**Product**
A 3D-printed right robotic hand of adult size. Its fingers and thumb curl when tendon lines are pulled at the wrist, and a hobby servo swings the thumb across the palm.

**Who needs it and why**
- A school workshop and its robotics club, for lessons on grips and tendons.
- 20 hands a year.

**Size and fit**
- Wrist to longest fingertip: 170 to 210 mm.
- Opened out, it lies in a storage tray 20 mm deep.
- Under 200 g.
- Fixes to the club's own forearms and stands with M3 screws at the wrist.
- Runs from the club's 5 V, 1 A supply and pulse source, through a three-pin servo plug at 2.54 mm pitch.

**What it must do**
- Open fingers stand at least 5 mm apart at the tips, for counting and finger signs.
- All four fingers close together into a fist.
- Digits open by themselves when the lines are let go, palm up or down.
- An empty finger closes with no more than 20 N at the wrist. A pull of 30 N does no harm.
- The thumb swings through 90 degrees, with 0.18 N m at peak.
- The thumb holds 100 g on its pad, stretched out straight.
- A straight fingertip takes 3 N from the side or toward the back.

**Use**
- Indoors, up to 40 °C.
- 10,000 closings without new parts.
- A worn servo can be changed without cutting anything.

**Cost and making**
- Parts and material under €40 a hand.
- The maker is the school's own plastic-printing workshop. A bench drill is its only other machine, and pupils assemble with hand tools.

**Design reasoning**

**A servo in a 20 mm tray**

The tray and the thumb pull against each other, so I start there. The thumb has to swing about an axis that lies in the plane of the palm. 100 g on a straight thumb, about 91.5 mm from that axis, asks 0.98 N × 0.0915 m = 0.090 N m, and the thumb's own weight adds roughly 0.014.

A micro servo of the SG90 type gives 0.18 N m at stall and is rated at 0.09, so it is slightly short for a steady hold. A standard servo would do it easily, but it is 20 mm wide and fills the tray before it has a floor under it. The micro servo is 12.2 mm wide. Stood upright it is 17 + 6.8 + 5 + 3 = 31.8 mm tall and points the wrong way. Laid on its side it fits, with its output on the swing axis. I could put it in the wrist and drive the thumb through a link, but that adds joints and play. I take the direct drive, but this servo must give way to a stronger one in the same case, rated for at least 0.12 N m at 5 V, which is about 0.24 at stall: the bare sum is 0.104, but the thumb's weight in it is a guess. It must still draw less than the supply's 1 A.

The palm's thickness follows: 12.2 mm of servo over a 4.8 mm floor makes 17 mm. The digits are 17 mm thick too, so the open hand lies flat. Every finger hinge and the swing axis sit 11 mm above the back.

The servo's plastic bearing should not carry the thumb when somebody pulls 30 N on its line. The thumb therefore sits on a plate with three arms. The first takes the servo horn. The other two turn on a 4 × 35 mm steel dowel pin, which the palm holds on both sides of each arm. The horn's arm carries the torque into a printed pocket: 0.18 N m at 14 mm is 13 N, and the stronger servo's 0.24 makes it 17.

The thumb's line must cross the swing axis. Led past it at 10 mm, it would change length by 10 × 1.57 = 16 mm over the swing, and the thumb would curl or go slack. I turn it round the pin itself, in a slit in the middle arm. The lever is then (4 + 0.7)/2 = 2.35 mm and the change 3.7 mm. At 30 N the line adds at most 0.07 N m to the swing, on the side that helps the thumb oppose.

**One pull, three hinges**

Each finger has three hinges and one line. An elastic cord along the back would open the finger cheaply, but two lines with the same levers at every hinge leave the bend undecided: the hinge with least friction folds first. A second line for opening needs another hand at the wrist.

I put a torsion spring in every hinge. Its torque rises with the bend, from 11 to 34 N mm in an outer hinge, which is threefold. The line's lever rises only from 4.45 to 7.9 mm. A hinge that runs ahead is held back, and the others follow.

All fourteen springs are one part: 0.65 mm music wire, 8.4 mm outside, 0.25 N mm a degree. The seat of the leg sets the preload, 45 degrees in the outer hinges and 54 in the knuckles and the thumb's base. With the palm down, a knuckle must lift a straight middle finger: about 19 g centred 48 mm out, or 9 N mm. Its preload is 54 × 0.25 = 13.5 N mm, perhaps 12 after the coil's play. At full bend the wire sees 32 × 36/(π × 0.65³) = 1,340 MPa, and some 7% more on the inside of the coil: about 1,430, against a strength near 2,300.

The hinge pin is an M3 thread-forming screw. It forms its thread in the fork's 2.6 mm pilots, and the 4.8 mm tongue of the piece before runs free on it in a 3.1 mm eye. A printed pin would save pennies and be weaker. The line's 30 N on 3 × 4.8 mm of eye make 2.1 MPa.

The stops cost no parts. Straight, the fork's closed back butts on a block behind the tongue. At 90 degrees the palm-side flat, 6 mm above the hinge, lands on the end face 6 mm behind it. A push of 3 N toward the back, 94 mm out, puts about 282/8.3 = 34 N on the middle finger's block. The same push from the side bends its tongue (about 21 mm³ through the eye) to 282/21 = 13 MPa.

**Spread fingers on an adult palm**

A digit is a round of 20 mm with a flat pad. The middle and ring knuckles are 20.7 mm apart across the palm, so parallel fingers would leave a gap of only 0.7 mm. I splay the index 9.3 degrees toward the thumb, and the ring and little fingers 4 and 10 degrees outward. That gives the gaps for finger signs, before hinge play.

The price is paid in the fist: the index converges on the middle finger as both curl. With their knuckles 19.7 mm apart, I estimate that they would touch after 16 to 18 mm of its line, and 6.5 mm more would leave them just touching. So the knuckles stand 27.7 mm apart. The round of the closed index tip lies 45 mm behind its knuckle, which brings it 45 × sin 9.3° = 7.3 mm nearer. With two half-widths of 10 mm that makes 27.3, even if both tips lay level. The hand is 92 mm over the finger roots instead of 84, and looks broad for its length. The fist matters more.

Four segment lengths (33.5, 28, 26 and 22 mm) and two tips make all five digits. The thumb uses the 28 mm segment and the short tip.

**Lines under the servo**

The servo fills the middle of the palm, so the lines run in its floor, in 2 mm tunnels with 1.5 mm below and 1.3 mm above. They meet in a recess at the back and leave by one outlet in the wrist. The middle finger's line turns about 145 degrees on the way. At a friction of 0.15 that costs nearly half as much pull again, and it is the weak side of this layout. At each hinge the line wraps rounds of 2.5 mm radius and touches no edge. It is 0.7 mm nylon, knotted in a pocket in the tip.

The servo's lead goes through a tunnel wide enough for its plug, out at the thumb edge and under the wrist bar.

**Printing and putting together**

At 20 a year everything of our own is filament-printed, and the rest is bought. PLA is cheap, and still stiff at 40 °C. The palm prints on its back with the pocket upward. The segments and tips print on their palm-side flats, so that the line pulls along the layers. The plate prints flat, so that its arms bend along theirs. Hinge, horn and pin holes are then drilled, because a hole printed on its side is not round enough to run in.

Inserts for three M3 screws and one M6 set screw are melted into the palm. The horn is screwed to the centred servo in the open, and then slides into the plate's first arm. The plug is fed out through its tunnel, and plate and servo drop into the palm together. The pin goes in from the wrist, then its set screw and one ear screw. Each segment and tip gets its spring before it goes onto its tongue. The middle and ring fingers go on before index and little, whose bodies would hide the screw heads. The thumb follows, and the lines are threaded and knotted last.

To change a servo, one takes the hand off its forearm, draws back the thumb's line, takes out the ear screw, set screw and pin, and lifts servo and plate out.

**Against the brief**

- Length: met, 190.6 mm in 170 to 210.
- Tray: met, 17.1 mm over the servo, which stands 0.1 mm proud.
- Mass: about 162 g by estimate; to be weighed.
- Wrist screws: met, three M3 inserts.
- Supply and plug: met with the present servo, 0.7 A at stall; the stronger one's current is still open. If it rises with the torque, it is 0.7 × 0.24/0.18 = 0.93 A, close to the supply's 1 A.
- Fingertip gaps: missed with hinge play. The closest pair, middle and ring, has 5.7 mm as drawn against 5, but 0.1 mm in the knuckle's 4.8 mm eye alone lets a tip lean 71 × 0.1/4.8 = 1.5 mm. The pair must stand wider.
- Fist: not shown. There are 27.7 mm between the index and middle knuckles against 27.3 needed, without play. The little finger closes in on the ring finger too, to about 22.9 − 30 × sin 6° = 19.8 mm against 20. All gaps have to be worked out through the whole closing, and knuckles moved where fingers jam.
- Self-opening: to be tested. 12 N mm against 9 leaves little for friction; if that comes to more than 3, the knuckles' seats must give more preload.
- Closing pull: about 10 N by estimate; to be tested.
- 30 N pull: 78 MPa in the line; knot and prints to be tested.
- Thumb swing: 90 degrees met with the thumb straight. Curled, it meets a curled little finger at about 80; the club must be asked if that will do.
- 0.18 N m: the servo reaches it at stall; the horn's pocket is to be tested, at the stronger servo's 0.24.
- 100 g on the straight thumb: missed as a steady hold, 0.104 N m against 0.09 rated. With both hinges bent 45 degrees it needs about 0.08.
- 3 N at a fingertip: to be tested. The tongue's 13 MPa, even doubled at the eye's edge, is well under PLA's 50 or so, but the fork has skins of only 0.9 mm over its spring, whose stress is still to be worked out.
- 40 °C: to be tested. PLA is still stiff there, but the springs load its thin seats all the time, and it may creep. Their lasting stress needs a sum first.
- 10,000 closings: to be tested, springs first, after a fatigue sum for their wire.
- Servo change: met.
- Cost: not costed, which must be done before release, and the stronger servo adds to it. One kind of spring for all hinges and screws as hinge pins serve it.

The model that follows still has the weaker servo, and the middle and ring fingers too close. Please have no hands made from it until both are changed: the straight thumb's 100 g hangs on the servo. What has to be found is a servo that fits this pocket and horn, gives the torque at 5 V, and stays under 1 A at stall.

design.py (build123d, millimetres) builds the pieces and their assembly, and ends with product, the parts list, where each made piece names the folder of its shop programs. Its other words: bodies: what moves as one, the first standing still; joins: how the copies of a body hold; joints: a tree, each at 0 in the pose drawn; after: joints that move first; holds_by: the pair that keeps a setting, or hand, or load; stops: copies that meet at the end of a range; springs: their two ends; cables: drawn only; order: each copy with the way it comes from, and how far; show: about six seconds of the product at work; in_place: wound, tied or threaded where it sits; yearly: how many are made in a year; spec: the ratings, loads, sizes and flows of such a product; drives: what moves each axis; tools: tool points with their payload. Part 1 of 2:

FILE: design.py
"""Printed right hand: five digits on screw hinges, each curled by a line against a spring in every hinge, and a micro servo that swings the thumb."""
import math
from functools import cache

from build123d import *


# ---- Digits. A segment's origin is on its own hinge: x along the screw, y toward the tip, z toward the palm side.
THICK = 17  # palm and digits alike
AXIS_Z = 11  # every hinge lies so far above the back
FACE = THICK - AXIS_Z  # palm-side flat above the hinge
ROUND_R = 10  # a digit is a round of 20 with a flat pad on its palm side
ROUND_Z = ROUND_R - AXIS_Z
PAD_W, PAD_R = 16.5, 1.2
SET_BACK = FACE  # end face behind the next hinge: the next flat lands on it at full bend
BEND = 90
LONG, STANDARD, MEDIUM, SHORT = 33.5, 28, 26, 22  # hinge to hinge
LONG_TIP, SHORT_TIP = 32.5, 30.5  # hinge to end
DOME = 9.3  # the tip's sphere is cut off here, which leaves a small flat
NAIL_W, NAIL_L = 10.5, 11  # the two pockets of a tip
KNOT_FLOOR, BACK_FLOOR, NAIL_RIM = 1.6, -7.2, 0.5  # their floors, and their bevelled rims

FORK_W, FORK_END, SHOULDER, LIP = 15, 5.3, 5.5, 4.3
CHEEK_TOP, CHEEK_R = 5.3, 5  # high enough to cover the spring
HEEL, HEEL_Z = 2, -5.6  # the fork's closed back ends here, against the stop block
TONGUE_W, TONGUE_R = 4.8, 3.7
TONGUE_BACK, NOSE_ANGLE = 5.5, 45  # the tongue is deeper behind its eye, against side knocks
SIDE_PLAY, END_PLAY = 0.25, 0.3
SLOT_W, SLOT_R = TONGUE_W + 2 * SIDE_PLAY, TONGUE_R + END_PLAY
LEAD_IN = 0.3

SCREW_D, SCREW_HEAD_D, SCREW_HEAD_H = 3, 5.6, 2.4  # M3 pan head, as DIN 7500 C
FINGER_SCREW_L, THUMB_SCREW_L = 16, 20
SCREW_OUT = {"index": 0.3, "middle": 0.3, "ring": 0, "little": 0, "thumb": 5.7}  # so far the heads stand off; both cheeks hold the thread
EYE_D = 3.1  # the tongue runs free on the screw
PILOT_D = 2.6  # the screws form their own thread
MOUTH_D = 3.4  # countersinks of the hinge holes

# Every hinge has the same torsion spring round its screw, sunk in the thumb-side cheek: 0.25 N mm a degree. That rises faster than the line's lever
# (4.5 to 7.9 mm), so the hinges of a digit share the curl, and straighten when the line is let go
SPRING_WIRE, SPRING_OD, SPRING_LEG = 0.65, 8.4, 8.5
SPRING_OPEN = 30  # a 210-degree spring: wound up by so much, it has five whole turns, and its legs lie in one line
SPRING_COILS = 5 - SPRING_OPEN / 360
SPRING_R, SPRING_PITCH = (SPRING_OD - SPRING_WIRE) / 2, SPRING_WIRE + 0.01
SPRING_X = TONGUE_W / 2 + 0.05 + SPRING_WIRE / 2  # the inner leg lies beside the tongue
CUP_D, CUP_WALL = SPRING_OD + 0.4, 0.9  # the cup guides the coil
HUB_D, HUB_H = 6, 0.8  # a cone on its floor, inside the coil, takes the screw's thread
# The legs' seats grade the preload: 10 N mm in the outer hinges, and 12 in the knuckles, which lift a straight finger
PRELOAD, KNUCKLE_PRELOAD = 45, 54
SLIT_ANGLE = PRELOAD - SPRING_OPEN
LEG_SEAT, LEG_SEAT_L = 1.4, SPRING_LEG + 0.3

LINE_D, KNOT_D = 0.7, 3
FLEXOR_D, FLEXOR_Z = 1.6, 4  # square channel under the flat
BELL_R, BELL_Y = 2.5, 7.9  # its roof ends in rounds, so far from the hinge; at full bend the line wraps each by 45 degrees
FLEXOR_FLOOR, FLEXOR_ROOF = FLEXOR_Z - FLEXOR_D / 2, FLEXOR_Z + FLEXOR_D / 2
BACK_HOLE_D, BACK_HOLE_Z = 2, -8.5  # an empty hole along the back, from the stop blocks to the back pocket

# Finger: knuckle x and y, splay, lengths from the base out, bends as posed, side of the screw heads
FINGERS = {
    "index": ((70.9, 89.2), -9.3, (STANDARD, MEDIUM, LONG_TIP), (0, 0, 0), 1),
    "middle": ((43.2, 96.6), 0, (LONG, STANDARD, LONG_TIP), (0, 0, 0), 1),
    "ring": ((22.5, 96.5), 4, (STANDARD, SHORT, SHORT_TIP), (62, 55, 55), -1),
    "little": ((0.3, 85.3), 10, (SHORT, SHORT, SHORT_TIP), (36, 71, 55), -1),
}
THUMB_LENGTHS, THUMB_BENDS = (STANDARD, SHORT_TIP), (73, 66)
# The bends that a digit takes by itself, lying palm up, for each 6 mm of its line (line friction 0.15); against an object, the free hinges go on closing
CURL_STEP = 6
FINGER_CURL = [(0, 0, 0), (0, 29, 34), (0, 65, 48), (51, 69, 50), (90, 75, 50)]
THUMB_CURL = [(0, 0), (6, 53), (57, 56), (89, 70)]
KNUCKLE = {name: Pos(*row[0], AXIS_Z) * Rot(Z=row[1]) for name, row in FINGERS.items()}

# ---- Swing axis. SWING's origin is on the servo's collar: u across the axis toward the thumb, v along it toward the fingers.
SWING_LEAN, SWING_POSED, SWING_RANGE = 20, 19, 90
SWING = Pos(31.4, 53.4, AXIS_Z) * Rot(Z=-SWING_LEAN)
ARM_V = (-2.95, -20.4, -31.3)  # middles of the three arms
ARM_W, ARM_R, ARM_EDGE_R, ARM_SLOT_W = 5.2, 5, 0.5, 5.9
SLOT_ENDS, BLOCK_U = (-6, -7.1, -7.1), 7.2
PIN_D, PIN_L, PIN_END = 4, 35, 0.4  # ISO 2338 dowel pin, right through the third and the middle arm, and held in the palm on both sides of each
PIN_TIP_V, PIN_HOLE_D, BEARING_D = -12, 4.05, 4.1  # its blind hole in the palm, and its bearings in the arms
DRILL_POINT = 0.3  # of the diameter
# That hole is drilled past the pin's shank: the pin seats in the drill's point, and slides out again when the servo is changed
PIN_HOLE_V = PIN_TIP_V - DRILL_POINT * (PIN_HOLE_D - PIN_D + 2 * PIN_END)
GRUB_D, GRUB_L, GRUB_BORE_D = 6, 6, 7.6  # an ISO 4026 set screw keeps it in; that sits in an insert, whose thread lets the pin through with room to spare
GRUB_V = PIN_TIP_V - PIN_L - GRUB_L
SLIT_V, SLIT_W = ARM_V[1], 1.4  # in the middle arm the thumb's line turns round the pin
WRAP_R = (PIN_D + LINE_D) / 2

# ---- SG90 micro servo; its origin is under the ears, on the output's axis
SERVO_L, SERVO_W, SERVO_AX = 23, 12.2, 6.1
SERVO_DOWN, SERVO_UP, COLLAR_H = 17, 6.8, 5
SERVO_MID = SERVO_AX - SERVO_L / 2
EARS_L, EAR_T, EAR_PITCH, EAR_HOLE_D = 32.3, 2.5, 27.8, 2.2
COLLAR_D, GEAR_COVER_D, GEAR_COVER_H = 11.6, 5.6, 4.3
SPLINE_D, SPLINE_ROOT_D, SPLINE_TEETH, SPLINE_H = 4.8, 4.3, 21, 3
EAR_V = SERVO_UP + COLLAR_H
EAR_SCREW_U = SERVO_MID - EAR_PITCH / 2
EAR_SCREW_L, EAR_PILOT_D, EAR_BORE_D = 8, 1.6, 4.6  # screw through the far ear
EAR_MOUTH_D, EAR_MOUTH_V = 7, -34  # squares the bore's mouth in the slanting edge
HORN_HUB_D, HORN_TIP_D, HORN_REACH, HORN_T = 6.8, 3.6, 14, 1.5
HORN_FROM, HORN_TO, HORN_SEAT = 0.3, 4.6, 3.8  # above the collar
HORN_BORE_D, HORN_PLAY, HORN_FLOOR, HORN_LEAD_IN = 7, 0.2, 0.9, 0.5  # the first arm: drilled for the hub, and a printed pocket that keys the horn's arm
HORN_SCREW_D, HORN_SCREW_L = 2, 4
WIRE_D, LEAD_UP = 1.1, 4
LEAD_V = EAR_V + SERVO_DOWN - LEAD_UP
PLUG_L, PLUG_W, PLUG_T, PLUG_PITCH = 14, 7.9, 2.6, 2.54
PLUG = Pos(84, -82, 0) * Rot(Z=-80)  # at the end of the servo's 250 mm lead

# ---- Palm
WRIST_W, THUMB_EDGE, BAR_W = 70, 71.2, 7.7
CUTOUT_TOP, SCALLOP_X, SCALLOP_R = 53.3, 31, 6.5
CORNER_R, HORN_W, HORN_CORNER, HORN_R = 2.5, 0.9, 42, 8  # the horn is the point between servo and cut-out
TAPER_FROM, TAPER_R = 12, 40  # the little-finger edge flares from here
KNUCKLE_EDGES = {"index": (9.3, -8.6), "middle": (3, None), "ring": (None, -8.5), "little": (9.5, -7.4)}  # flats that stop the fingers, right and left ends
FLOOR, SLOT_FLOOR = 4.8, 5.6  # under the servo pocket, and under the slots of the two pinned arms
POCKET_PLAY, POCKET_R = 0.4, 0.7
POCKET_U = SERVO_AX + WIRE_D + POCKET_PLAY  # on this side the lead lies along the case while the servo goes in
RELIEF_V, RELIEF_U, RELIEF_RIM = (14.5, 26), 6, 1.2  # and under the rim it has room to turn into its tunnel
TUNNEL_Z, TUNNEL_D, TUNNEL_BEND_R = 2.5, 2, 5  # the lines run in the floor
RUN_Z = TUNNEL_Z - AXIS_Z
KNEE = {"index": 0.8, "middle": 0.5, "ring": 1, "little": 1.5}  # a line turns down just inside the knuckle
DIVE_RUN = {"index": 14, "middle": 7.5, "ring": 17, "little": 28}  # and reaches the floor as gently as servo and lead allow
TUNNEL_TURNS = {"index": (3.1, 2), "middle": (-6, -20), "ring": (-21, 5)}  # u, v: round the thumb cut-out, the thumb's tunnel and the servo pocket
THUMB_TURN_R = 3  # the thumb's line drops from the pin into the floor, and runs to the wrist
GATHER_Y, GATHER_H, GATHER_RIM = (3.5, 13), 4.6, 1.6  # recess in the back where the lines meet
GATHER_X = {"little": 6.2, "ring": 9.6, "middle": 13, "thumb": 16.7, "index": 20.2}
OUTLET_X, OUTLET_W, OUTLET_H = 12, 9, 2.6
EXIT_R = 0.5  # rounds the mouths that the lines rub on
MOUNT_X, MOUNT_Z = (4.5, 25, 65), THICK / 2  # three M3 inserts in the wrist face take the forearm, and with it the lines' pull
INSERT_L, INSERT_WALL, INSERT_SPARE = 5, 0.5, 1.2  # heat-set inserts; their holes are deeper, for the melt
LEAD_TUNNEL = SWING * Pos(SERVO_AX, LEAD_V) * Rot(Z=-5)  # wide enough for the plug
LEAD_TUNNEL_W, LEAD_TUNNEL_H = PLUG_T + 0.8, PLUG_W + 0.7
LEAD_NOTCH = Pos(54.5, BAR_W / 2) * Rot(Z=-30)  # under the wrist bar

# ---- Thumb plate; its origin is SWING's, its axes the palm's when it lies flat
PLATE_U, PLATE_END, PLATE_TOP, PLATE_FOOT, PLATE_R = 18.5, 39.8, -4.5, -43.1, 4.5
PLATE_T = 15  # lying flat, it clears the servo's lead behind it
PLATE_BACK = FACE - PLATE_T
THUMB_LUG = Pos(PLATE_END + SET_BACK, -19.5) * Rot(Z=-90)
ARMS = Rot(Z=-SWING_LEAN)
JUNCTION_U = PLATE_U + 3  # where the thumb's line turns into the arm

PLATE = SWING * Rot(Y=-SWING_POSED) * Rot(Z=SWING_LEAN)
SERVO = SWING * Pos(0, EAR_V) * Rot(X=90)
OUTPUT = SWING * Rot(Y=-SWING_POSED) * Pos(0, EAR_V) * Rot(X=90)


def at(frame, x=0, y=0, z=0):
    return (frame * Pos(x, y, z)).position


def flat(point):
    return point.X, point.Y


def chain(root, lengths, bends):
    """The places of a digit's pieces, from the base out."""
    places = []
    for length, bend in zip(lengths, bends):
        places.append(root * Rot(X=bend))
        root = places[-1] * Pos(0, length)
    return places


LENGTHS = {**{name: row[2] for name, row in FINGERS.items()}, "thumb": THUMB_LENGTHS}
BENDS = {**{name: row[3] for name, row in FINGERS.items()}, "thumb": THUMB_BENDS}
ROOTS = {**KNUCKLE, "thumb": PLATE * THUMB_LUG}
PLACES = {name: chain(root, LENGTHS[name], BENDS[name]) for name, root in ROOTS.items()}


# ---- Features that all hinges share
def both_sides(width):
    return [Location((side * width / 2, 0, 0), (0, side * 90, 0)) for side in (-1, 1)]


def digit_section():
    with BuildSketch(Plane.XZ) as section:
        with Locations((0, ROUND_Z)):
            Circle(ROUND_R)
        with Locations((0, FACE - PAD_R / 2)):
            Rectangle(2 * ROUND_R, ROUND_R, align=(Align.CENTER, Align.MIN), mode=Mode.SUBTRACT)
        RectangleRounded(PAD_W, FACE, PAD_R, align=(Align.CENTER, Align.MIN))
    return section.sketch


def tongue_rim(play=0):
    """Corners in y and z, from the heel to the nose: round the hinge in front, and from there on a tangent to the deeper back."""
    r, back, half = TONGUE_R + play, TONGUE_BACK + play, math.radians(NOSE_ANGLE) / 2
    nose = r, -r * math.tan(half)
    return (-HEEL, -back), (r - (back + nose[1]) * math.tan(2 * half), -back), nose


@cache
def lug(back=-AXIS_Z):
    """A tongue about its hinge, with the block behind it that stops the next segment when straight."""
    root = -SET_BACK - 1
    with BuildPart() as part:
        with BuildSketch(Plane.YZ):
            with BuildLine():
                Polyline((root, TONGUE_R), (root, back), (-HEEL, back), (-HEEL, -TONGUE_BACK))
                FilletPolyline(*tongue_rim(), (TONGUE_R, TONGUE_R), (root, TONGUE_R), radius=[HEEL, TONGUE_R, TONGUE_R])
            make_face()
        extrude(amount=TONGUE_W / 2, both=True)
        rims = [e for e in part.edges() if abs(e.center().X) > 1 and e.center().Y > root + 0.1 and e.center().Z > -TONGUE_BACK - 0.1]
        chamfer(rims, LEAD_IN)
        with Locations(*both_sides(TONGUE_W)):
            CounterSinkHole(EYE_D / 2, MOUTH_D / 2, TONGUE_W / 2, 90)
    return part.part


def flexor_channel(floor, roof_from, roof_to):
    """The room of the line's channel: from the floor's points up to the flat, less a roof with round ends."""
    top = FLEXOR_ROOF + BELL_R
    with BuildPart() as room:
        with BuildSketch(Plane.YZ):
            Polygon(*floor, (floor[-1][0], top), (floor[0][0], top), align=None)
            with Locations(((roof_from + roof_to) / 2, top)):
                SlotCenterToCenter(roof_to - roof_from, 2 * BELL_R, mode=Mode.SUBTRACT)
        extrude(amount=FLEXOR_D / 2, both=True)
    return room.part


def root_mouth():
    """The same round roof where the line leaves the palm or the thumb plate; it runs out inside their tunnel."""
    inner = -BELL_Y - LEAD_IN
    return flexor_channel([(inner, FLEXOR_FLOOR + 0.1), (1 - SET_BACK, FLEXOR_Z)], inner - BELL_R, -BELL_Y)


def back_hole(start, end):
    with BuildPart() as room:
        with BuildSketch(Plane.XZ.offset(-start)):
            with Locations((0, BACK_HOLE_Z)):
                Circle(BACK_HOLE_D / 2)
        extrude(amount=start - end)
    return room.part


def leg_seat(preload):
    """The room of a spring's inner leg, in the end face beside the tongue. The leg's tip presses on its floor; the mouth is flared as a lead-in."""
    floor, outside, throat = -SPRING_OD / 2, 1 - SET_BACK, -SET_BACK - 0.8
    with BuildPart() as room:
        with BuildSketch(Plane.YZ.offset(TONGUE_W / 2)):
            with Locations(Rot(Z=PRELOAD - preload)):
                Polygon((outside, floor - LEG_SEAT), (outside, floor + 2 * LEG_SEAT), (throat, floor + LEG_SEAT),
                        (-LEG_SEAT_L, floor + LEG_SEAT), (-LEG_SEAT_L, floor), (throat, floor), align=None)
        extrude(amount=LEG_SEAT)
    return room.part


def spring_cup():
    """The room of a spring in the thumb-side cheek. The spring goes into the tongue's slot first, and from there sideways into the cup."""
    depth, floor = FORK_W / 2 - CUP_WALL, -SPRING_OD / 2
    with BuildPart() as room:
        with BuildSketch(Plane.YZ.offset(-SLOT_W / 2)):  # toward the back, which is printed last, it closes at 45 degrees to a short bridge
            Circle(CUP_D / 2)
            with Locations(Rot(Z=180) * Pos(0, CUP_D / 2 / math.sqrt(2))):
                Trapezoid(CUP_D / math.sqrt(2), CUP_D / 5, 45, align=(Align.CENTER, Align.MIN))
        extrude(amount=depth + SLOT_W / 2)
        with BuildSketch(Plane.YZ.offset(depth)):  # the outer leg presses on the floor of this slit, whose other side lies level with the layers
            seat = Rot(Z=SLIT_ANGLE) * Pos(0, floor)
            top = at(seat, LEG_SEAT_L, LEG_SEAT)
            Polygon(flat(at(seat)), flat(at(seat, LEG_SEAT_L)), flat(top), (0, top.Y), align=None)
        extrude(amount=SLOT_W / 2 - LEG_SEAT - depth)
        with BuildSketch(Plane.YZ.offset(depth)):
            Circle(HUB_D / 2)
        extrude(amount=-HUB_H, taper=45, mode=Mode.SUBTRACT)
        with BuildSketch(Plane.YZ):  # the inner leg sweeps through this relief, whose floor holds it in line until the hinge is joined
            ledge, out = floor - END_PLAY, -FORK_END - 1
            Polygon((0, ledge), (-LEG_SEAT, 0), (-LEG_SEAT, FACE), (out, FACE), (out, ledge), align=None)
        extrude(amount=SPRING_X + SPRING_WIRE)
    return room.part


def forked(blank):
    """Cuts the fork, closed on the back, into the wrist end of a segment or tip."""
    out, corner, floor = ROUND_R + 2, (-FORK_END, HEEL_Z + FORK_END - HEEL), -TONGUE_BACK - END_PLAY
    with BuildPart() as part:
        add(blank)
        with BuildSketch(Plane.YZ):  # cheeks, heel and the chamfered lip
            with BuildLine():
                FilletPolyline((LIP, CHEEK_TOP), (-FORK_END, CHEEK_TOP), corner, radius=CHEEK_R)
                Polyline(corner, (-HEEL, HEEL_Z), (-HEEL, -out), (-out, -out), (-out, FACE + 1), (SHOULDER, FACE + 1), (SHOULDER, FACE), (LIP, CHEEK_TOP))
            make_face()
        extrude(amount=out, both=True, mode=Mode.SUBTRACT)
        with Locations((0, SHOULDER)):  # shoulders
            with GridLocations(FORK_W + ROUND_R, 0, 2, 1):
                Box(ROUND_R, out, 2 * out, align=(Align.CENTER, Align.MAX, Align.CENTER), mode=Mode.SUBTRACT)
        with BuildSketch(Plane.YZ):  # slot for the tongue
            with BuildLine():
                FilletPolyline(*tongue_rim(END_PLAY), (SLOT_R, CHEEK_TOP), radius=[HEEL, SLOT_R])
                Polyline((SLOT_R, CHEEK_TOP), (-out, CHEEK_TOP), (-out, -out), (-HEEL, -out), (-HEEL, floor))
            make_face()
        extrude(amount=SLOT_W / 2, both=True, mode=Mode.SUBTRACT)
        add(spring_cup(), mode=Mode.SUBTRACT)
        with Locations(*both_sides(FORK_W)):  # both cheeks take the thread, so the screw goes in from either side
            CounterSinkHole(PILOT_D / 2, MOUTH_D / 2, FORK_W / 2, 90)
    return part.part


@cache
def segment(length):
    end = length - SET_BACK
    with BuildPart() as blank:
        with Locations((0, -FORK_END - 1)):
            Box(2 * ROUND_R + 2, end + FORK_END + 1, 2 * THICK, align=(Align.CENTER, Align.MIN, Align.CENTER))
        with Locations((0, length)):
            add(lug())
        extrude(digit_section(), amount=2 * length, both=True, mode=Mode.INTERSECT)
    with BuildPart() as part:
        add(forked(blank.part))
        floor = [(0, FLEXOR_FLOOR), (end - 2, FLEXOR_FLOOR), (end, TONGUE_R), (end + 1, FACE)]  # it rises to the tongue's top
        add(flexor_channel(floor, BELL_Y, length - BELL_Y), mode=Mode.SUBTRACT)
        add(back_hole(-HEEL, length - HEEL), mode=Mode.SUBTRACT)
        with Locations((0, length)):
            add(leg_seat(PRELOAD), mode=Mode.SUBTRACT)
    return part.part


@cache
def tip(length):
    start, centre, pocket = -FORK_END - 1, length - DOME, length - NAIL_L
    end_r = math.sqrt(ROUND_R**2 - DOME**2)
    with BuildPart() as blank:
        with BuildSketch():  # the pad, round at the tip
            with Locations((0, centre)):
                Circle(PAD_W / 2)
                Rectangle(PAD_W, centre - start, align=(Align.CENTER, Align.MAX))
        extrude(amount=FACE)
        fillet([e for e in blank.faces().sort_by(Axis.Z)[-1].edges() if e.center().Y > 0], PAD_R)
        with BuildSketch(Plane.YZ):  # the round and its dome
            with BuildLine():
                Polyline((centre, -AXIS_Z), (start, -AXIS_Z), (start, ROUND_Z), (length, ROUND_Z), (length, ROUND_Z - end_r))
                TangentArc((centre, -AXIS_Z), (length, ROUND_Z - end_r), tangent=(1, 0))
            make_face()
        dome = revolve(axis=Axis((0, 0, ROUND_Z), (0, 1, 0)), mode=Mode.PRIVATE)
        add(split(dome, bisect_by=Plane.XY.offset(FACE - PAD_R / 2), keep=Keep.BOTTOM, mode=Mode.PRIVATE))
    with BuildPart() as part:
        add(forked(blank.part))
        for floor, side in ((KNOT_FLOOR, Align.MIN), (BACK_FLOOR, Align.MAX)):  # the knot's pocket, and the back pocket
            with Locations((0, pocket, floor)):
                Box(NAIL_W, NAIL_L + 1, ROUND_R, align=(Align.CENTER, Align.MIN, side), mode=Mode.SUBTRACT)
        edges = [e for e in part.edges() if e.center().Y > pocket - 0.01 and abs(e.center().X) < NAIL_W / 2 + 0.01]
        rims = [e for e in edges if not BACK_FLOOR - 0.01 < e.center().Z < KNOT_FLOOR + 0.01 and not Axis.Z.is_parallel(Axis(e @ 0.5, e % 0.5))]
        chamfer(rims, NAIL_RIM)
        add(flexor_channel([(0, FLEXOR_FLOOR), (pocket + 1, FLEXOR_FLOOR)], BELL_Y, length), mode=Mode.SUBTRACT)
        add(back_hole(-HEEL, pocket), mode=Mode.SUBTRACT)
    return part.part


def make_long_segment():
    return segment(LONG)


def make_standard_segment():
    return segment(STANDARD)


def make_medium_segment():
    return segment(MEDIUM)


def make_short_segment():
    return segment(SHORT)


def make_long_tip():
    return tip(LONG_TIP)


def make_short_tip():
    return tip(SHORT_TIP)


# ---- The lines' ways through palm and plate
def way(*points, radius=TUNNEL_BEND_R):
    with BuildLine() as line:
        FilletPolyline(*points, radius=radius)
    return line.wire()


def tunnel(path, d):
    with BuildPart() as room:
        with BuildSketch(Plane(path @ 0, z_dir=path % 0)):
            Circle(d / 2)
        sweep(path=path)
    return room.part


def past(a, b, distance):
    """The point so far from a toward b."""
    return a + (b - a).normalized() * distance


def floor_corners(finger):
    """Where a finger's tunnel turns at floor level: under the knuckle, at the foot of its dive, and on to the recess at the wrist."""
    knee = at(KNUCKLE[finger], 0, -SET_BACK - KNEE[finger], RUN_Z)
    turns = [at(SWING, *TUNNEL_TURNS[finger], RUN_Z)] if finger in TUNNEL_TURNS else []
    ahead = [*turns, Vector(GATHER_X[finger], GATHER_Y[1], TUNNEL_Z)]
    return [knee, past(knee, ahead[0], DIVE_RUN[finger]), *ahead]


def finger_way(finger):
    """From the lug's top, down into the floor, and under the servo to the wrist."""
    *corners, before, end = floor_corners(finger)
    over_eye = at(KNUCKLE[finger], 0, 0, TONGUE_R + TUNNEL_D / 2 + 0.2)
    return way(over_eye, at(KNUCKLE[finger], 0, -SET_BACK - KNEE[finger], FLEXOR_Z), *corners[1:], before, past(end, before, -1))


def thumb_way():
    """Down from the middle arm's slit, and straight to the recess at the wrist; the line lies on the bend's inner side."""
    v = SLIT_V + (TUNNEL_D - LINE_D) / 2
    turn = at(SWING, -WRAP_R, v, RUN_Z)
    return way(at(SWING, -WRAP_R, v, 1 - ARM_R), turn, past(Vector(GATHER_X["thumb"], GATHER_Y[1], TUNNEL_Z), turn, -1), radius=THUMB_TURN_R)


def plate_way():
    """From the thumb's lug, down to the middle arm, and along it to the top of the pin."""
    over_eye = at(THUMB_LUG, 0, 0, TONGUE_R + FLEXOR_D / 2 + 0.2)
    return way(over_eye, at(THUMB_LUG, 0, -BELL_Y - 1, FLEXOR_Z), *[at(ARMS, u, SLIT_V, WRAP_R) for u in (JUNCTION_U, ARM_R - 1)])


def along_axis(u, v):
    """A place on a line parallel to the swing axis, whose z points to the wrist."""
    return Pos(u, v) * Rot(X=90)


def palm_outline():
    def knuckle(finger, end):
        return flat(at(KNUCKLE[finger], KNUCKLE_EDGES[finger][end], -SET_BACK))

    crest = at(KNUCKLE["middle"], 0, -SET_BACK).Y  # the ring finger's flat runs up into the middle finger's
    ring = at(KNUCKLE["ring"], 0, -SET_BACK)
    crest_x = ring.X + (crest - ring.Y) / math.tan(math.radians(FINGERS["ring"][1]))
    scallop_end = flat(at(SWING, BLOCK_U, ARM_V[2] - ARM_SLOT_W / 2))
    corners = [  # each with its radius, anticlockwise from the thumb cut-out
        (scallop_end, 0), (flat(at(SWING, BLOCK_U)), 0), (flat(at(SWING, POCKET_U + HORN_W)), 0), ((HORN_CORNER, CUTOUT_TOP), HORN_R),
        ((THUMB_EDGE, CUTOUT_TOP), CORNER_R), (knuckle("index", 0), CORNER_R), (knuckle("index", 1), HORN_R),
        (knuckle("middle", 0), HORN_R), ((crest_x, crest), TAPER_R), (knuckle("ring", 1), CORNER_R),
        (knuckle("little", 0), CORNER_R), (knuckle("little", 1), CORNER_R), ((0, TAPER_FROM), TAPER_R),
        ((0, 0), POCKET_R), ((WRIST_W, 0), POCKET_R), ((WRIST_W, BAR_W), CORNER_R), ((SCALLOP_X, BAR_W), 0)]
    with BuildSketch() as outline:
        with BuildLine():
            FilletPolyline([point for point, _ in corners], radius=[r for _, r in corners[1:-1]])
            RadiusArc((SCALLOP_X, BAR_W), scallop_end, SCALLOP_R)
        make_face()
    return outline.sketch


def pocket_outline():
    """In u and v: the servo's pocket with its ear notches, which opens into the first arm's slot."""
    left, right = SERVO_AX - SERVO_L - POCKET_PLAY, POCKET_U
    ear_left, ear_right = SERVO_MID - EARS_L / 2 - POCKET_PLAY, SERVO_MID + EARS_L / 2 + BLOCK_U - SERVO_AX
    ear_top, foot = EAR_V - EAR_T - POCKET_PLAY / 2, EAR_V + SERVO_DOWN + POCKET_PLAY
    shoulder, cover = COLLAR_H - POCKET_PLAY, COLLAR_H - GEAR_COVER_H - POCKET_PLAY
    cover_left, slot = -(COLLAR_D + GEAR_COVER_D) / 2 - POCKET_PLAY, ARM_V[0] - ARM_SLOT_W / 2
    with BuildSketch() as outline:
        Polygon((right, foot), (left, foot), (left, EAR_V), (ear_left, EAR_V), (ear_left, ear_top), (left, ear_top), (left, shoulder),
                (cover_left, shoulder), (cover_left, cover), (SLOT_ENDS[0], cover), (SLOT_ENDS[0], slot), (right, slot),
                (right, ear_top), (ear_right, ear_top), (ear_right, EAR_V + POCKET_PLAY), (right, EAR_V + POCKET_PLAY), align=None)
        fillet([corner for corner in outline.vertices() if corner.Y > 0 or corner.X < 0], POCKET_R)
    return outline.sketch


def slots_outline():
    with BuildSketch() as outline:
        for v, end in zip(ARM_V[1:], SLOT_ENDS[1:]):
            with Locations((end, v)):
                RectangleRounded(BLOCK_U - end + 2, ARM_SLOT_W, POCKET_R, align=(Align.MIN, Align.CENTER))
    return outline.sketch


def make_palm():
    with BuildPart() as palm:
        extrude(palm_outline(), amount=THICK)
        for outline, floor in ((pocket_outline(), FLOOR), (slots_outline(), SLOT_FLOOR)):
            extrude(Plane(SWING).offset(floor - AXIS_Z) * outline, amount=THICK, mode=Mode.SUBTRACT)
            rim = Plane(SWING).offset(FACE) * outline
            chamfer([e for e in palm.edges().group_by(Axis.Z)[-1] if rim.distance_to(e.center()) < 0.01], LEAD_IN)
        with Locations(*KNUCKLE.values()):
            add(lug())
            add(root_mouth(), mode=Mode.SUBTRACT)
            add(leg_seat(KNUCKLE_PRELOAD), mode=Mode.SUBTRACT)
        for finger in FINGERS:
            add(tunnel(finger_way(finger), TUNNEL_D), mode=Mode.SUBTRACT)
        add(tunnel(thumb_way(), TUNNEL_D), mode=Mode.SUBTRACT)
        with BuildSketch():  # recess where the lines meet
            Polygon((OUTLET_X - OUTLET_W / 2 - 1, GATHER_Y[0]), (OUTLET_X + OUTLET_W / 2 + 1, GATHER_Y[0]),
                    (GATHER_X["index"] + GATHER_RIM, GATHER_Y[1]), (GATHER_X["little"] - GATHER_RIM, GATHER_Y[1]), align=None)
        extrude(amount=GATHER_H, mode=Mode.SUBTRACT)
        with BuildSketch(Plane.XZ):  # their outlet in the wrist face
            with Locations((OUTLET_X, TUNNEL_Z)):
                SlotOverall(OUTLET_W, OUTLET_H)
        extrude(amount=-GATHER_Y[0], mode=Mode.SUBTRACT)
        walls = [face for face in palm.faces().filter_by(Axis.Y) if face.center().Y < GATHER_Y[1] + 1]
        fillet([edge for face in walls for mouth in face.inner_wires() for edge in mouth.edges()], EXIT_R)
        with BuildSketch(Plane(LEAD_TUNNEL * Rot(Y=90))):  # the servo's lead and plug go out to the thumb edge
            RectangleRounded(LEAD_TUNNEL_H, LEAD_TUNNEL_W, 0.5)
        extrude(amount=WRIST_W / 2, mode=Mode.SUBTRACT)
        with BuildSketch(Plane(SWING * along_axis(POCKET_U, RELIEF_V[1]))):  # relief for the lead, with a roof at 45 degrees
            top, low = FACE - RELIEF_RIM, 0.5 - LEAD_TUNNEL_H / 2
            Polygon((-1, top + 1), (-1, low), (RELIEF_U, low), (RELIEF_U, top - RELIEF_U), align=None)
        extrude(amount=RELIEF_V[1] - RELIEF_V[0], mode=Mode.SUBTRACT)
        with Locations(*[Pos(x, 0, MOUNT_Z) * Rot(X=90) for x in MOUNT_X]):  # the wrist's inserts
            CounterSinkHole(SCREW_D / 2 + INSERT_WALL, SCREW_D / 2 + INSERT_WALL + LEAD_IN, INSERT_L + INSERT_SPARE, 90)
        with Locations(LEAD_NOTCH):
            Box(4 * WIRE_D, 2 * BAR_W, 2 * (WIRE_D + 0.5), mode=Mode.SUBTRACT)
        up, down = (Align.CENTER, Align.CENTER, Align.MIN), (Align.CENTER, Align.CENTER, Align.MAX)
        with Locations(SWING * along_axis(0, GRUB_V)):  # swing pin: way in from the wrist, seat of the set screw's insert, and its hole across both slots
            Cylinder(GRUB_BORE_D / 2, PIN_L, align=up, mode=Mode.SUBTRACT)
            CounterSinkHole(GRUB_D / 2 + INSERT_WALL, GRUB_BORE_D / 2 - 0.05, GRUB_L + INSERT_SPARE, 90)
        with Locations(SWING * along_axis(0, GRUB_V + GRUB_L + INSERT_SPARE)):
            CounterSinkHole(PIN_HOLE_D / 2, PIN_HOLE_D / 2 + LEAD_IN, PIN_HOLE_V - GRUB_V - GRUB_L - INSERT_SPARE, 90)
        with Locations(SWING * along_axis(0, PIN_HOLE_V)):
            Cone(0, PIN_HOLE_D / 2, DRILL_POINT * PIN_HOLE_D, align=down, mode=Mode.SUBTRACT)
        with Locations(SWING * along_axis(EAR_SCREW_U, EAR_V - EAR_T)):  # ear screw: way for the driver, and pilot
            Cylinder(EAR_BORE_D / 2, WRIST_W, align=up, mode=Mode.SUBTRACT)
            Cylinder(EAR_PILOT_D / 2, EAR_SCREW_L + 1.5, align=down, mode=Mode.SUBTRACT)
        with Locations(SWING * along_axis(EAR_SCREW_U, EAR_MOUTH_V)):
            Cylinder(EAR_MOUTH_D / 2, WRIST_W, align=up, mode=Mode.SUBTRACT)
    return palm.part


def horn_arm(play=0):
    with BuildSketch() as outline:
        with Locations((HORN_REACH, 0)):
            Circle(HORN_TIP_D / 2 + play)
        root, end = HORN_HUB_D / 2 - 0.7 + play, HORN_TIP_D / 2 + play
        Polygon((0, -root), (HORN_REACH, -end), (HORN_REACH, end), (0, root), align=None)
    return outline.sketch


def make_thumb_plate():
    def inner_edge(y):
        return (PLATE_U + y * math.sin(math.radians(SWING_LEAN))) / math.cos(math.radians(SWING_LEAN)), y

    with BuildPart() as plate:
        for v in ARM_V:
            with BuildSketch(Plane(ARMS * along_axis(0, v))):
                Circle(ARM_R)
                Rectangle(PLATE_U + PLATE_R, 2 * ARM_R, align=(Align.MIN, Align.CENTER))
            extrude(amount=ARM_W / 2, both=True)
        fillet([e for e in plate.edges() if abs(e.length - ARM_W) > 0.01 and abs(e.length - 2 * ARM_R) > 0.01], ARM_EDGE_R)
        with BuildSketch(Plane(ARMS * along_axis(0, SLIT_V))):  # slit for the thumb's line, over the pin and open to the arm's end and back
            out, land, roof = ARM_R + 1, WRAP_R - FLEXOR_D / 2 + 0.1, WRAP_R + FLEXOR_D / 2 - 0.1
            Polygon((-out, roof), (-out, -out), (-1, -out), (-1, land), (ARM_R, land), (ARM_R, roof), align=None)
        extrude(amount=SLIT_W / 2, both=True, mode=Mode.SUBTRACT)
        with BuildSketch(Plane.XY.offset(PLATE_BACK)) as outline:
            Polygon(inner_edge(PLATE_FOOT), (PLATE_END, PLATE_FOOT), (PLATE_END, PLATE_TOP), inner_edge(PLATE_TOP), align=None)
            fillet(outline.vertices().sort_by(Axis.X)[:2], PLATE_R)
        extrude(amount=PLATE_T)
        with Locations(THUMB_LUG):
            add(lug(PLATE_BACK))
            add(root_mouth(), mode=Mode.SUBTRACT)
            add(leg_seat(KNUCKLE_PRELOAD), mode=Mode.SUBTRACT)
        add(tunnel(plate_way(), FLEXOR_D), mode=Mode.SUBTRACT)
        with Locations(*[ARMS * along_axis(0, v - ARM_W / 2) for v in ARM_V[1:]]):  # bearings on the swing pin
            CounterSinkHole(BEARING_D / 2, BEARING_D / 2 + LEAD_IN, ARM_W, 90)
        mouth = Plane(ARMS * along_axis(0, ARM_V[0] + ARM_W / 2))  # the horn, already screwed to the servo, slides into the first arm
        with BuildSketch(mouth):
            Circle(HORN_BORE_D / 2)
        extrude(amount=ARM_W, mode=Mode.SUBTRACT)
        with BuildSketch(mouth):
            add(horn_arm(HORN_PLAY))
        extrude(amount=ARM_W - HORN_FLOOR, mode=Mode.SUBTRACT)
        side = plate.faces().filter_by(mouth).sort_by_distance(mouth.origin)[0]
        chamfer(side.inner_wires()[0].edges(), HORN_LEAD_IN)
    return plate.part


# ---- Bought parts
def make_servo_case():
    with BuildPart() as case:
        with Locations((SERVO_MID, 0, -SERVO_DOWN)):
            Box(SERVO_L, SERVO_W, SERVO_DOWN + SERVO_UP, align=(Align.CENTER, Align.CENTER, Align.MIN))
        fillet(case.edges(), 0.7)
        for z in (-1.5, 3.5 - SERVO_DOWN):  # seams of the gear cover and the floor
            with BuildSketch(Plane.XY.offset(z)):
                with Locations((SERVO_MID, 0)):
                    Rectangle(SERVO_L + 1, SERVO_W + 1)
                    RectangleRounded(SERVO_L - 0.4, SERVO_W - 0.4, 0.6, mode=Mode.SUBTRACT)
            extrude(amount=0.25, mode=Mode.SUBTRACT)
        with BuildSketch():  # ears, with slotted holes
            with Locations((SERVO_MID, 0)):
                RectangleRounded(EARS_L, SERVO_W, 0.8)
                with GridLocations(EAR_PITCH, 0, 2, 1):
                    Circle(EAR_HOLE_D / 2, mode=Mode.SUBTRACT)
                with GridLocations(EARS_L, 0, 2, 1):
                    Rectangle(EARS_L - EAR_PITCH, EAR_HOLE_D / 2, mode=Mode.SUBTRACT)
        extrude(amount=EAR_T)
        with BuildSketch(Plane.XY.offset(SERVO_UP)):
            Circle(COLLAR_D / 2)
        extrude(amount=COLLAR_H)
        fillet(case.edges().group_by(Axis.Z)[-1], 0.5)
        with BuildSketch(Plane.XY.offset(SERVO_UP)):
            with Locations((-COLLAR_D / 2, 0)):
                Circle(GEAR_COVER_D / 2)
        extrude(amount=GEAR_COVER_H)
        with Locations((0, 0, EAR_V)):
            Hole(SPLINE_D / 2 + 0.05, 2)
        with Locations((SERVO_AX, 0, LEAD_UP - SERVO_DOWN)):  # where the lead comes out
            Box(3, 3 * WIRE_D + 0.6, WIRE_D + 0.6, mode=Mode.SUBTRACT)
    return case.part


def spline_outline(play=0):
    with BuildSketch() as outline:
        Polygon(*[Vector((SPLINE_ROOT_D if k % 2 else SPLINE_D) / 2 + play, 0).rotate(Axis.Z, 180 * k / SPLINE_TEETH) for k in range(2 * SPLINE_TEETH)], align=None)
    return outline.sketch


def make_servo_output():
    with BuildPart() as output:
        with BuildSketch(Plane.XY.offset(EAR_V)):
            Circle(SPLINE_D / 2)
        extrude(amount=-2)
        with BuildSketch(Plane.XY.offset(EAR_V)):
            add(spline_outline())
        extrude(amount=SPLINE_H)
        with Locations((0, 0, EAR_V + SPLINE_H)):
            Hole(HORN_SCREW_D / 2, HORN_SCREW_L + 0.4)
    return output.part


def make_servo_horn():
    with BuildPart() as horn:
        with BuildSketch(Plane.XY.offset(EAR_V + HORN_FROM)):
            Circle(HORN_HUB_D / 2)
        extrude(amount=HORN_TO - HORN_FROM)
        with BuildSketch(Plane.XY.offset(EAR_V + HORN_TO)):
            add(horn_arm())
            with Locations(*[(HORN_REACH - 2 * k, 0) for k in range(5)]):
                Circle(0.5, mode=Mode.SUBTRACT)
        extrude(amount=-HORN_T)
        with BuildSketch(Plane.XY.offset(EAR_V)):
            add(spline_outline(0.02))
        extrude(amount=SPLINE_H, mode=Mode.SUBTRACT)
        with Locations((0, 0, EAR_V + HORN_TO)):
            CounterBoreHole(HORN_SCREW_D / 2 + 0.1, HORN_SCREW_D + 0.2, HORN_TO - HORN_SEAT)
    return horn.part


def make_servo_plug():
    """Three sockets at 2.54; two bevelled edges key it. The wires come in at y = 0."""
    with BuildPart() as plug:
        Box(PLUG_W, PLUG_L, PLUG_T, align=(Align.CENTER, Align.MIN, Align.MIN))
        chamfer(plug.edges().filter_by(Axis.Y).group_by(Axis.Z)[0], 0.6)
        for y, z, size in ((0, PLUG_T / 2, (1.7, 6, 1.7)), (PLUG_L, PLUG_T / 2, (1, 12, 1)), (PLUG_L / 2 - 1, PLUG_T, (1.6, 3, 0.5))):
            with Locations((0, y, z)):
                with GridLocations(PLUG_PITCH, 0, 3, 1):
                    Box(*size, mode=Mode.SUBTRACT)
    return plug.part


def pan_screw(d, length, head_d, head_h):
    """Cross-recessed pan head; the shank points to -z."""
    with BuildPart() as screw:
        with BuildSketch(Plane.XZ):
            with BuildLine():
                rim, crown = (head_d / 2, 0.4 * head_h), (0.28 * head_d, head_h)
                Polyline(crown, (0, head_h), (0, -length), (0.38 * d, -length), (d / 2, 0.12 * d - length), (d / 2, 0), (head_d / 2, 0), rim)
                TangentArc(rim, crown, tangent=(-0.2, 1))
            make_face()
        revolve(axis=Axis.Z)
        with Locations((0, 0, head_h)):
            for turn in (0, 90):
                Box(0.48 * head_d, 0.12 * head_d, head_h, rotation=(0, 0, turn), mode=Mode.SUBTRACT)
    return screw.part


def make_finger_screw():
    return pan_screw(SCREW_D, FINGER_SCREW_L, SCREW_HEAD_D, SCREW_HEAD_H)


def make_thumb_screw():
    return pan_screw(SCREW_D, THUMB_SCREW_L, SCREW_HEAD_D, SCREW_HEAD_H)


def make_swing_pin():
    with BuildPart() as pin:
        Cylinder(PIN_D / 2, PIN_L, align=(Align.CENTER, Align.CENTER, Align.MIN))
        chamfer(pin.edges().filter_by(GeomType.CIRCLE), PIN_END)
    return pin.part


def make_pin_screw():
    with BuildPart() as screw:
        Cylinder(GRUB_D / 2, GRUB_L, align=(Align.CENTER, Align.CENTER, Align.MAX))
        chamfer(screw.edges().group_by(Axis.Z)[0], 0.12 * GRUB_D)
        with BuildSketch():
            RegularPolygon(GRUB_D / 4, 6, major_radius=False)
        extrude(amount=-GRUB_L / 2, mode=Mode.SUBTRACT)
    return screw.part


def make_horn_screw():
    return pan_screw(HORN_SCREW_D, HORN_SCREW_L, 4, 1.6)


def make_ear_screw():
    return pan_screw(2, EAR_SCREW_L, 3.8, 1.66)


@cache
def hinge_spring(wound):
    """Right-hand, wound up by so many degrees; the inner leg lies at z = 0. The coil keeps its free diameter"""
    coil = Edge.make_helix(SPRING_PITCH, SPRING_PITCH * (SPRING_COILS + wound / 360), SPRING_R)
    with BuildPart() as spring:
        with BuildSketch(Plane(coil @ 0, z_dir=coil % 0)):
            Circle(SPRING_WIRE / 2)
        sweep(path=coil, is_frenet=True)
        for end, heading in ((0, -(coil % 0)), (1, coil % 1)):
            with BuildSketch(Plane(coil @ end, z_dir=heading)):
                Circle(SPRING_WIRE / 2)
            extrude(amount=SPRING_LEG, dir=(heading.X, heading.Y, 0))
    return spring.part


def heat_set_insert(d, length):
    with BuildPart() as insert:
        Cylinder(d / 2 + INSERT_WALL, length, align=(Align.CENTER, Align.CENTER, Align.MAX))
        Hole(d / 2)
    return insert.part


def make_wrist_insert():
    return heat_set_insert(SCREW_D, INSERT_L)


def make_pin_insert():
    return heat_set_insert(GRUB_D, GRUB_L)


def make_line_knot():
    with BuildPart() as knot:
        Cylinder(KNOT_D / 2, 3 * LINE_D, align=(Align.CENTER, Align.CENTER, Align.MIN))
        fillet(knot.edges().filter_by(GeomType.CIRCLE), 0.4)
        Hole(LINE_D / 2 + 0.05)
    return knot.part


def screw_places(digit):
    side = FINGERS[digit][4] if digit in FINGERS else 1
    out = FORK_W / 2 + SCREW_OUT[digit]
    return [place * Pos(side * out, 0) * Rot(Y=side * 90) for place in PLACES[digit]]


def knot_place(digit):
    return PLACES[digit][-1] * Pos(0, LENGTHS[digit][-1] - NAIL_L, FLEXOR_Z) * Rot(X=-90)


def wind_up(digit, k):
    return (PRELOAD if k else KNUCKLE_PRELOAD) + BENDS[digit][k]


def outer_seat(digit, k):
    """The hinge's frame, turned so that y runs along the spring's outer leg."""
    return PLACES[digit][k] * Rot(X=SLIT_ANGLE)


def inner_seat(digit, k):
    """The same for the inner leg, which points to -y."""
    return outer_seat(digit, k) * Rot(X=SPRING_OPEN - wind_up(digit, k))


def spring_place(digit, k):
    return inner_seat(digit, k) * Pos(SPRING_X, 0) * Rot(Y=90)


def spring_ends(digit, k):
    far = SPRING_X + SPRING_PITCH * (SPRING_COILS + wind_up(digit, k) / 360)
    return {"from": [PARENTS[digit][k], at(inner_seat(digit, k), SPRING_X, -SPRING_LEG, -SPRING_R)],
            "to": [LINKS[digit][k], at(outer_seat(digit, k), far, SPRING_LEG, -SPRING_R)]}


# ---- Bodies, joints and order, digit by digit
COPIES = {
    "index": ["Standard segment-1", "Medium segment-1", "Long tip-1"],
    "middle": ["Long segment-1", "Standard segment-2", "Long tip-2"],
    "ring": ["Standard segment-3", "Short segment-1", "Short tip-1"],
    "little": ["Short segment-2", "Short segment-3", "Short tip-2"],
    "thumb": ["Thumb segment-1", "Thumb tip-1"],
}
SCREWS = {finger: [f"Finger screw-{3 * n + k}" for k in (1, 2, 3)] for n, finger in enumerate(FINGERS)} | {"thumb": ["Thumb screw-1", "Thumb screw-2"]}
KNOTS = {digit: f"Line knot-{n + 1}" for n, digit in enumerate(PLACES)}
INSERTS = [f"Wrist insert-{n + 1}" for n in range(len(MOUNT_X))]
LINKS = {digit: [f"{digit} {link}" for link in (("base", "middle", "end") if digit in FINGERS else ("base", "end"))] for digit in PLACES}
PARENTS = {digit: ["palm" if digit in FINGERS else "thumb plate", *LINKS[digit]] for digit in PLACES}
TONGUES = {digit: ["Palm-1" if digit in FINGERS else "Thumb plate-1", *COPIES[digit]] for digit in PLACES}
HINGES = [(digit, k) for digit in PLACES for k in range(len(PLACES[digit]))]

WIND_UPS = dict(zip("ABCDEFG", sorted({wind_up(*hinge) for hinge in HINGES}), strict=True))
WOUND = {letter: [hinge for hinge in HINGES if wind_up(*hinge) == angle] for letter, angle in WIND_UPS.items()}
SPRINGS = {hinge: f"Hinge spring {letter}-{n + 1}" for letter, hinges in WOUND.items() for n, hinge in enumerate(hinges)}
TO_WRIST, UP = -SWING.y_axis.direction, Vector(0, 0, 1)


def digit_steps(digit):
    steps = []
    for k, (place, seat) in enumerate(zip(PLACES[digit], screw_places(digit))):
        link, out_of_cup = LINKS[digit][k], [place.x_axis.direction * (SLOT_W / 2 + CUP_WALL - FORK_W / 2), outer_seat(digit, k).y_axis.direction * -16]
        steps += [{"group": link, "steps": [{"put": [COPIES[digit][k]]}, {"put": [SPRINGS[digit, k]], "path": out_of_cup}]},
                  {"put": [f"@{link}"], "from": inner_seat(digit, k).y_axis.direction, "travel": 14},
                  {"put": [SCREWS[digit][k]], "from": seat.z_axis.direction, "travel": 18}]
    return steps


def curl(digit, travel):
    """A digit's bends when its line is drawn in by so many millimetres."""
    rows, (k, rest) = FINGER_CURL if digit in FINGERS else THUMB_CURL, divmod(travel, CURL_STEP)
    return [a + (b - a) * rest / CURL_STEP for a, b in zip(rows[int(k)], rows[int(k) + 1])]


def pose(swing, **travels):
    """Joint values for a swing counted from flat, and for the travel of each line; the lines not named are let go."""
    move = {link: bend - posed for d in PLACES for link, bend, posed in zip(LINKS[d], curl(d, travels.get(d, 0)), BENDS[d])}
    return move | {"thumb swing": swing - SWING_POSED}


# ---- Lines and lead
def follow(body, path, frame=Location()):
    marks = [(edge, t) for edge in path.edges() for t in (0, 0.5)] + [(path, 1)]
    return [[body, at(frame, *(e @ t)), at(frame, *(e % t)) - frame.position] for e, t in marks]


def loose(body, points):
    points = [Vector(p) for p in points]
    return [[body, p, (points[min(k + 1, len(points) - 1)] - points[max(k - 1, 0)]).normalized()] for k, p in enumerate(points)]


TAILS = {"index": [(0, 2.5, 4), (-1.2, 5.5, 4.5), (-3.8, 8.6, 5.3), (-4.4, 12, 6), (-3.6, 17, 6), (-0.3, 24.5, 6), (3, 32.5, 6)],
         "middle": [(0, 2.5, 4), (-1.2, 5, 4.8), (-2.6, 8, 6), (1.2, 12.8, 6.5), (6, 18.5, 6.5), (11, 23.5, 6.5)],
         "ring": [(0, 2.5, 4), (2, 6.5, 4.7), (4.1, 11, 5), (4.9, 16, 5), (4.8, 21, 5), (4, 27, 5)],
         "little": [(0, 2.5, 4), (0.5, 6.5, 4.5), (1.3, 11, 4.5), (2.6, 17, 4.5), (4.8, 23.5, 4.5)],
         "thumb": [(0, 2.5, 4), (0, 5, 4), (0, 7, 4.5)]}
LOOPS = {"index": [(-0.4, 1.8, 4), (-1.9, 3.3, 4.3), (-3.6, 5.5, 4.9), (-4.2, 8.6, 5.3)],
         "middle": [(-0.4, 1.8, 4), (-2.6, 2.8, 4.6), (-3.9, 5, 5.2), (-3, 8, 6)],
         "ring": [(-0.2, 1.8, 4), (0, 6.5, 4.6), (1.2, 10.6, 5), (3.4, 12.4, 5.8), (5.2, 11.3, 5.9), (4.6, 9.6, 5.9), (3.2, 9.6, 5.9)]}
LOOSE_ENDS = [(14, -6), (18, -16), (25, -27), (34, -35), (45, -42), (60, -48), (76, -49), (91, -48), (107, -42), (121, -35), (132, -27)]
LOOSE_LITTLE = [(9.8, -6, 1.5), (11, -18, 0.9), (13, -30, 0.9), (17, -42, 0.9), (21.5, -52, 2.1), (28, -64, 2.1), (33, -72, 0.9)]
LEAD_LOOP = [(75.5, 59.3, 10.3, 0), (78.2, 53.5, 8.3, 12), (78.6, 47, 4.5, 35), (77.2, 41.8, 1.3, 70), (72, 36.5, 0.6, 90), (68, 29, 0.6, 90)]  # x, y, z, and how far the lead has turned flat
LEAD_TAIL = [(44.7, -15, 31), (39, -25, 29), (32.7, -37, 28), (27.5, -47, 24), (24, -57, 13),  # x, y, heading on the floor
             (23.5, -68, -8), (28, -78, -42), (38, -84, -75), (52, -86, -88), (68, -85, -97)]


def in_pocket(digit, points):
    return loose(LINKS[digit][-1], [at(PLACES[digit][-1], x, LENGTHS[digit][-1] - NAIL_L + y, z) for x, y, z in points])


def round_pin():
    """The thumb's line, over the swing pin and down through the palm."""
    return [["thumb plate", at(PLATE * ARMS, 0, SLIT_V, WRAP_R), -(PLATE * ARMS).x_axis.direction],
            ["palm", at(SWING, -WRAP_R, SLIT_V, -0.5), -UP], *follow("palm", thumb_way())]


def loose_end(digit):
    """Through the outlet and on along the floor, over the servo's lead."""
    order = list(GATHER_X).index(digit)
    x, spread = OUTLET_X + 1.3 * (order - 2), order - 2.5
    ends = [(px + spread, py + spread * min(k, 4) / 3.5, 2.1 if k in (0, 3) else 0.9) for k, (px, py) in enumerate(LOOSE_ENDS)]
    return loose("palm", [(x, GATHER_Y[0], TUNNEL_Z), (x, 0, TUNNEL_Z), *(LOOSE_LITTLE if digit == "little" else ends)])


def flexor(digit):
    """From the tail at the tip, through the channels under the flats, to the loose end beyond the wrist."""
    places, lengths, links = PLACES[digit], LENGTHS[digit], LINKS[digit]
    through = in_pocket(digit, TAILS[digit][::-1])[:-1]
    for k in reversed(range(len(places))):
        far = lengths[k] - NAIL_L + 2 * LINE_D if k == len(places) - 1 else lengths[k] - BELL_Y
        through += [[links[k], at(places[k], 0, y, FLEXOR_Z), -places[k].y_axis.direction] for y in (far, BELL_Y)]
    if digit in FINGERS:
        through += follow("palm", finger_way(digit))[3:]
    else:
        through += follow("thumb plate", plate_way(), PLATE)[3:] + round_pin()
    return {"d": LINE_D, "finish": "clear", "through": through + loose_end(digit)}


def lead_wire(k, finish):
    """One core of the flat lead: on edge in its tunnel, flat on the floor."""
    low, side = WIRE_D / 2 + 0.05, k * WIRE_D
    points = [at(LEAD_TUNNEL, x, 0, side) for x in (-0.5, 4, 20, 28)]
    points += [(x + side * math.sin(math.radians(a)), y, z + side * math.cos(math.radians(a))) for x, y, z, a in LEAD_LOOP]
    points += [at(LEAD_NOTCH, side, y, low) for y in (9, -9)]
    points += [at(Pos(x, y) * Rot(Z=-heading), side, 0, low) for x, y, heading in LEAD_TAIL]
    points += [at(PLUG, -k * PLUG_PITCH, y, PLUG_T / 2) for y in (-1.5, 2.5)]
    return {"d": WIRE_D, "finish": finish, "through": loose("palm", points)}


def forming_screw(length):
    return {"bought": f"thread-forming pan head screw M3x{length}, cross recess", "material": "steel", "finish": "zinc steel",
            "threads": [{"male": True, "d": SCREW_D, "pitch": -0.5, "from": [0, 0, 0], "to": [0, 0, -length]}]}


def torsion_spring(wound):
    return {"bought": f"torsion spring, {180 + SPRING_OPEN} deg, right-hand, music wire {SPRING_WIRE}, {SPRING_OD} outside, {SPRING_COILS:.2f} coils, legs {SPRING_LEG}, "
                      f"0.25 N mm a degree, wound up by {wound} deg as drawn", "material": "spring steel", "finish": "steel", "grams": 0.36}


ORANGE, YELLOW = "#f5821a plastic", "#f2cc2e plastic"
SG90 = "hobby servo SG90 micro 9 g, plastic gears, 4.8 V, 0.7 A and 0.18 N m at stall"

if __name__ == "__main__":
    index, middle, ring, little, thumb = PLACES.values()
    finger_screw, thumb_screw, insert, line_knot = make_finger_screw(), make_thumb_screw(), make_wrist_insert(), make_line_knot()
    assembly = Compound(children=[
        Location() * make_palm(),  # Palm-1
        index[0] * make_standard_segment(),  # Standard segment-1
        index[1] * make_medium_segment(),  # Medium segment-1
        index[2] * make_long_tip(),  # Long tip-1
        middle[0] * make_long_segment(),  # Long segment-1
        middle[1] * make_standard_segment(),  # Standard segment-2
        middle[2] * make_long_tip(),  # Long tip-2
        ring[0] * make_standard_segment(),  # Standard segment-3
        ring[1] * make_short_segment(),  # Short segment-1
        ring[2] * make_short_tip(),  # Short tip-1
        little[0] * make_short_segment(),  # Short segment-2
        little[1] * make_short_segment(),  # Short segment-3
        little[2] * make_short_tip(),  # Short tip-2
        PLATE * make_thumb_plate(),  # Thumb plate-1
        thumb[0] * make_standard_segment(),  # Thumb segment-1
        thumb[1] * make_short_tip(),  # Thumb tip-1
        *[place * finger_screw for finger in FINGERS for place in screw_places(finger)],  # Finger screw
        *[place * thumb_screw for place in screw_places("thumb")],  # Thumb screw
        *[spring_place(*hinge) * hinge_spring(WIND_UPS["A"]) for hinge in WOUND["A"]],  # Hinge spring A
        *[spring_place(*hinge) * hinge_spring(WIND_UPS["B"]) for hinge in WOUND["B"]],  # Hinge spring B
        *[spring_place(*hinge) * hinge_spring(WIND_UPS["C"]) for hinge in WOUND["C"]],  # Hinge spring C
        *[spring_place(*hinge) * hinge_spring(WIND_UPS["D"]) for hinge in WOUND["D"]],  # Hinge spring D
        *[spring_place(*hinge) * hinge_spring(WIND_UPS["E"]) for hinge in WOUND["E"]],  # Hinge spring E
        *[spring_place(*hinge) * hinge_spring(WIND_UPS["F"]) for hinge in WOUND["F"]],  # Hinge spring F
        *[spring_place(*hinge) * hinge_spring(WIND_UPS["G"]) for hinge in WOUND["G"]],  # Hinge spring G
        *[knot_place(digit) * line_knot for digit in PLACES],  # Line knot
        *[Pos(x, 0, MOUNT_Z) * Rot(X=90) * insert for x in MOUNT_X],  # Wrist insert
        SERVO * make_servo_case(),  # Servo case-1
        OUTPUT * make_servo_output(),  # Servo output-1
        OUTPUT * make_servo_horn(),  # Servo horn-1
        OUTPUT * Pos(0, 0, EAR_V + HORN_SEAT) * make_horn_screw(),  # Horn screw-1
        SWING * along_axis(0, PIN_TIP_V) * make_swing_pin(),  # Swing pin-1
        SWING * along_axis(0, GRUB_V) * make_pin_insert(),  # Pin insert-1
        SWING * along_axis(0, GRUB_V) * make_pin_screw(),  # Pin screw-1
        SWING * along_axis(EAR_SCREW_U, EAR_V - EAR_T) * make_ear_screw(),  # Ear screw-1
        PLUG * make_servo_plug(),  # Servo plug-1
    ])

product = {
    "name": "Printed tendon hand with a servo thumb",
    "yearly": 20,
    "pieces": {
        "Palm": {"folder": "palm", "material": "PLA", "finish": YELLOW},
        "Long segment": {"folder": "long_segment", "material": "PLA", "finish": ORANGE},
        "Standard segment": {"folder": "standard_segment", "material": "PLA", "finish": ORANGE},
        "Medium segment": {"folder": "medium_segment", "material": "PLA", "finish": ORANGE},
        "Short segment": {"folder": "short_segment", "material": "PLA", "finish": ORANGE},
        "Long tip": {"folder": "long_tip", "material": "PLA", "finish": ORANGE},
        "Short tip": {"folder": "short_tip", "material": "PLA", "finish": ORANGE},
        "Thumb plate": {"folder": "thumb_plate", "material": "PLA", "finish": "#ece6da plastic"},
        "Thumb segment": {"folder": "standard_segment", "material": "PLA", "finish": YELLOW},
        "Thumb tip": {"folder": "short_tip", "material": "PLA", "finish": YELLOW},
        "Finger screw": forming_screw(FINGER_SCREW_L),
        "Thumb screw": forming_screw(THUMB_SCREW_L),
        "Swing pin": {"bought": f"ISO2338 {PIN_D}x{PIN_L}", "finish": "steel"},
        "Pin insert": {"bought": f"INSERT M{GRUB_D}x{GRUB_L}", "finish": "brass"},
        "Pin screw": {"bought": f"ISO4026 M{GRUB_D}x{GRUB_L}", "finish": "blackened steel"},
        **{f"Hinge spring {letter}": torsion_spring(angle) for letter, angle in WIND_UPS.items()},
        "Wrist insert": {"bought": f"INSERT M3x{INSERT_L}", "finish": "brass"},
        "Horn screw": {"bought": f"ISO7045 M2x{HORN_SCREW_L}", "finish": "zinc steel"},
        "Ear screw": {"bought": f"TAPPING 2x{EAR_SCREW_L}", "finish": "zinc steel"},
        "Servo case": {"bought": SG90, "material": "PC", "finish": "#161c4a plastic", "grams": 8.3},
        "Servo output": {"bought": SG90, "material": "acetal (POM)", "finish": "white plastic", "grams": 0.3,
                         "threads": [{"male": False, "d": HORN_SCREW_D, "pitch": 0.4, "from": [0, 0, EAR_V + SPLINE_H], "to": [0, 0, EAR_V + SPLINE_H - HORN_SCREW_L]}]},
        "Servo horn": {"bought": "servo horn, single arm, for the 4.8 mm spline of 21 teeth", "material": "PA6", "finish": "white plastic", "grams": 0.3},
        "Servo plug": {"bought": "servo plug, JR type, 3 sockets at 2.54 mm, 3 A", "material": "PA6", "finish": "black plastic", "grams": 0.4},
        "Line knot": {"bought": f"nylon monofilament line {LINE_D} mm, 250 N, its stopper knot", "material": "PA6", "finish": "clear", "grams": 0.02},
    },
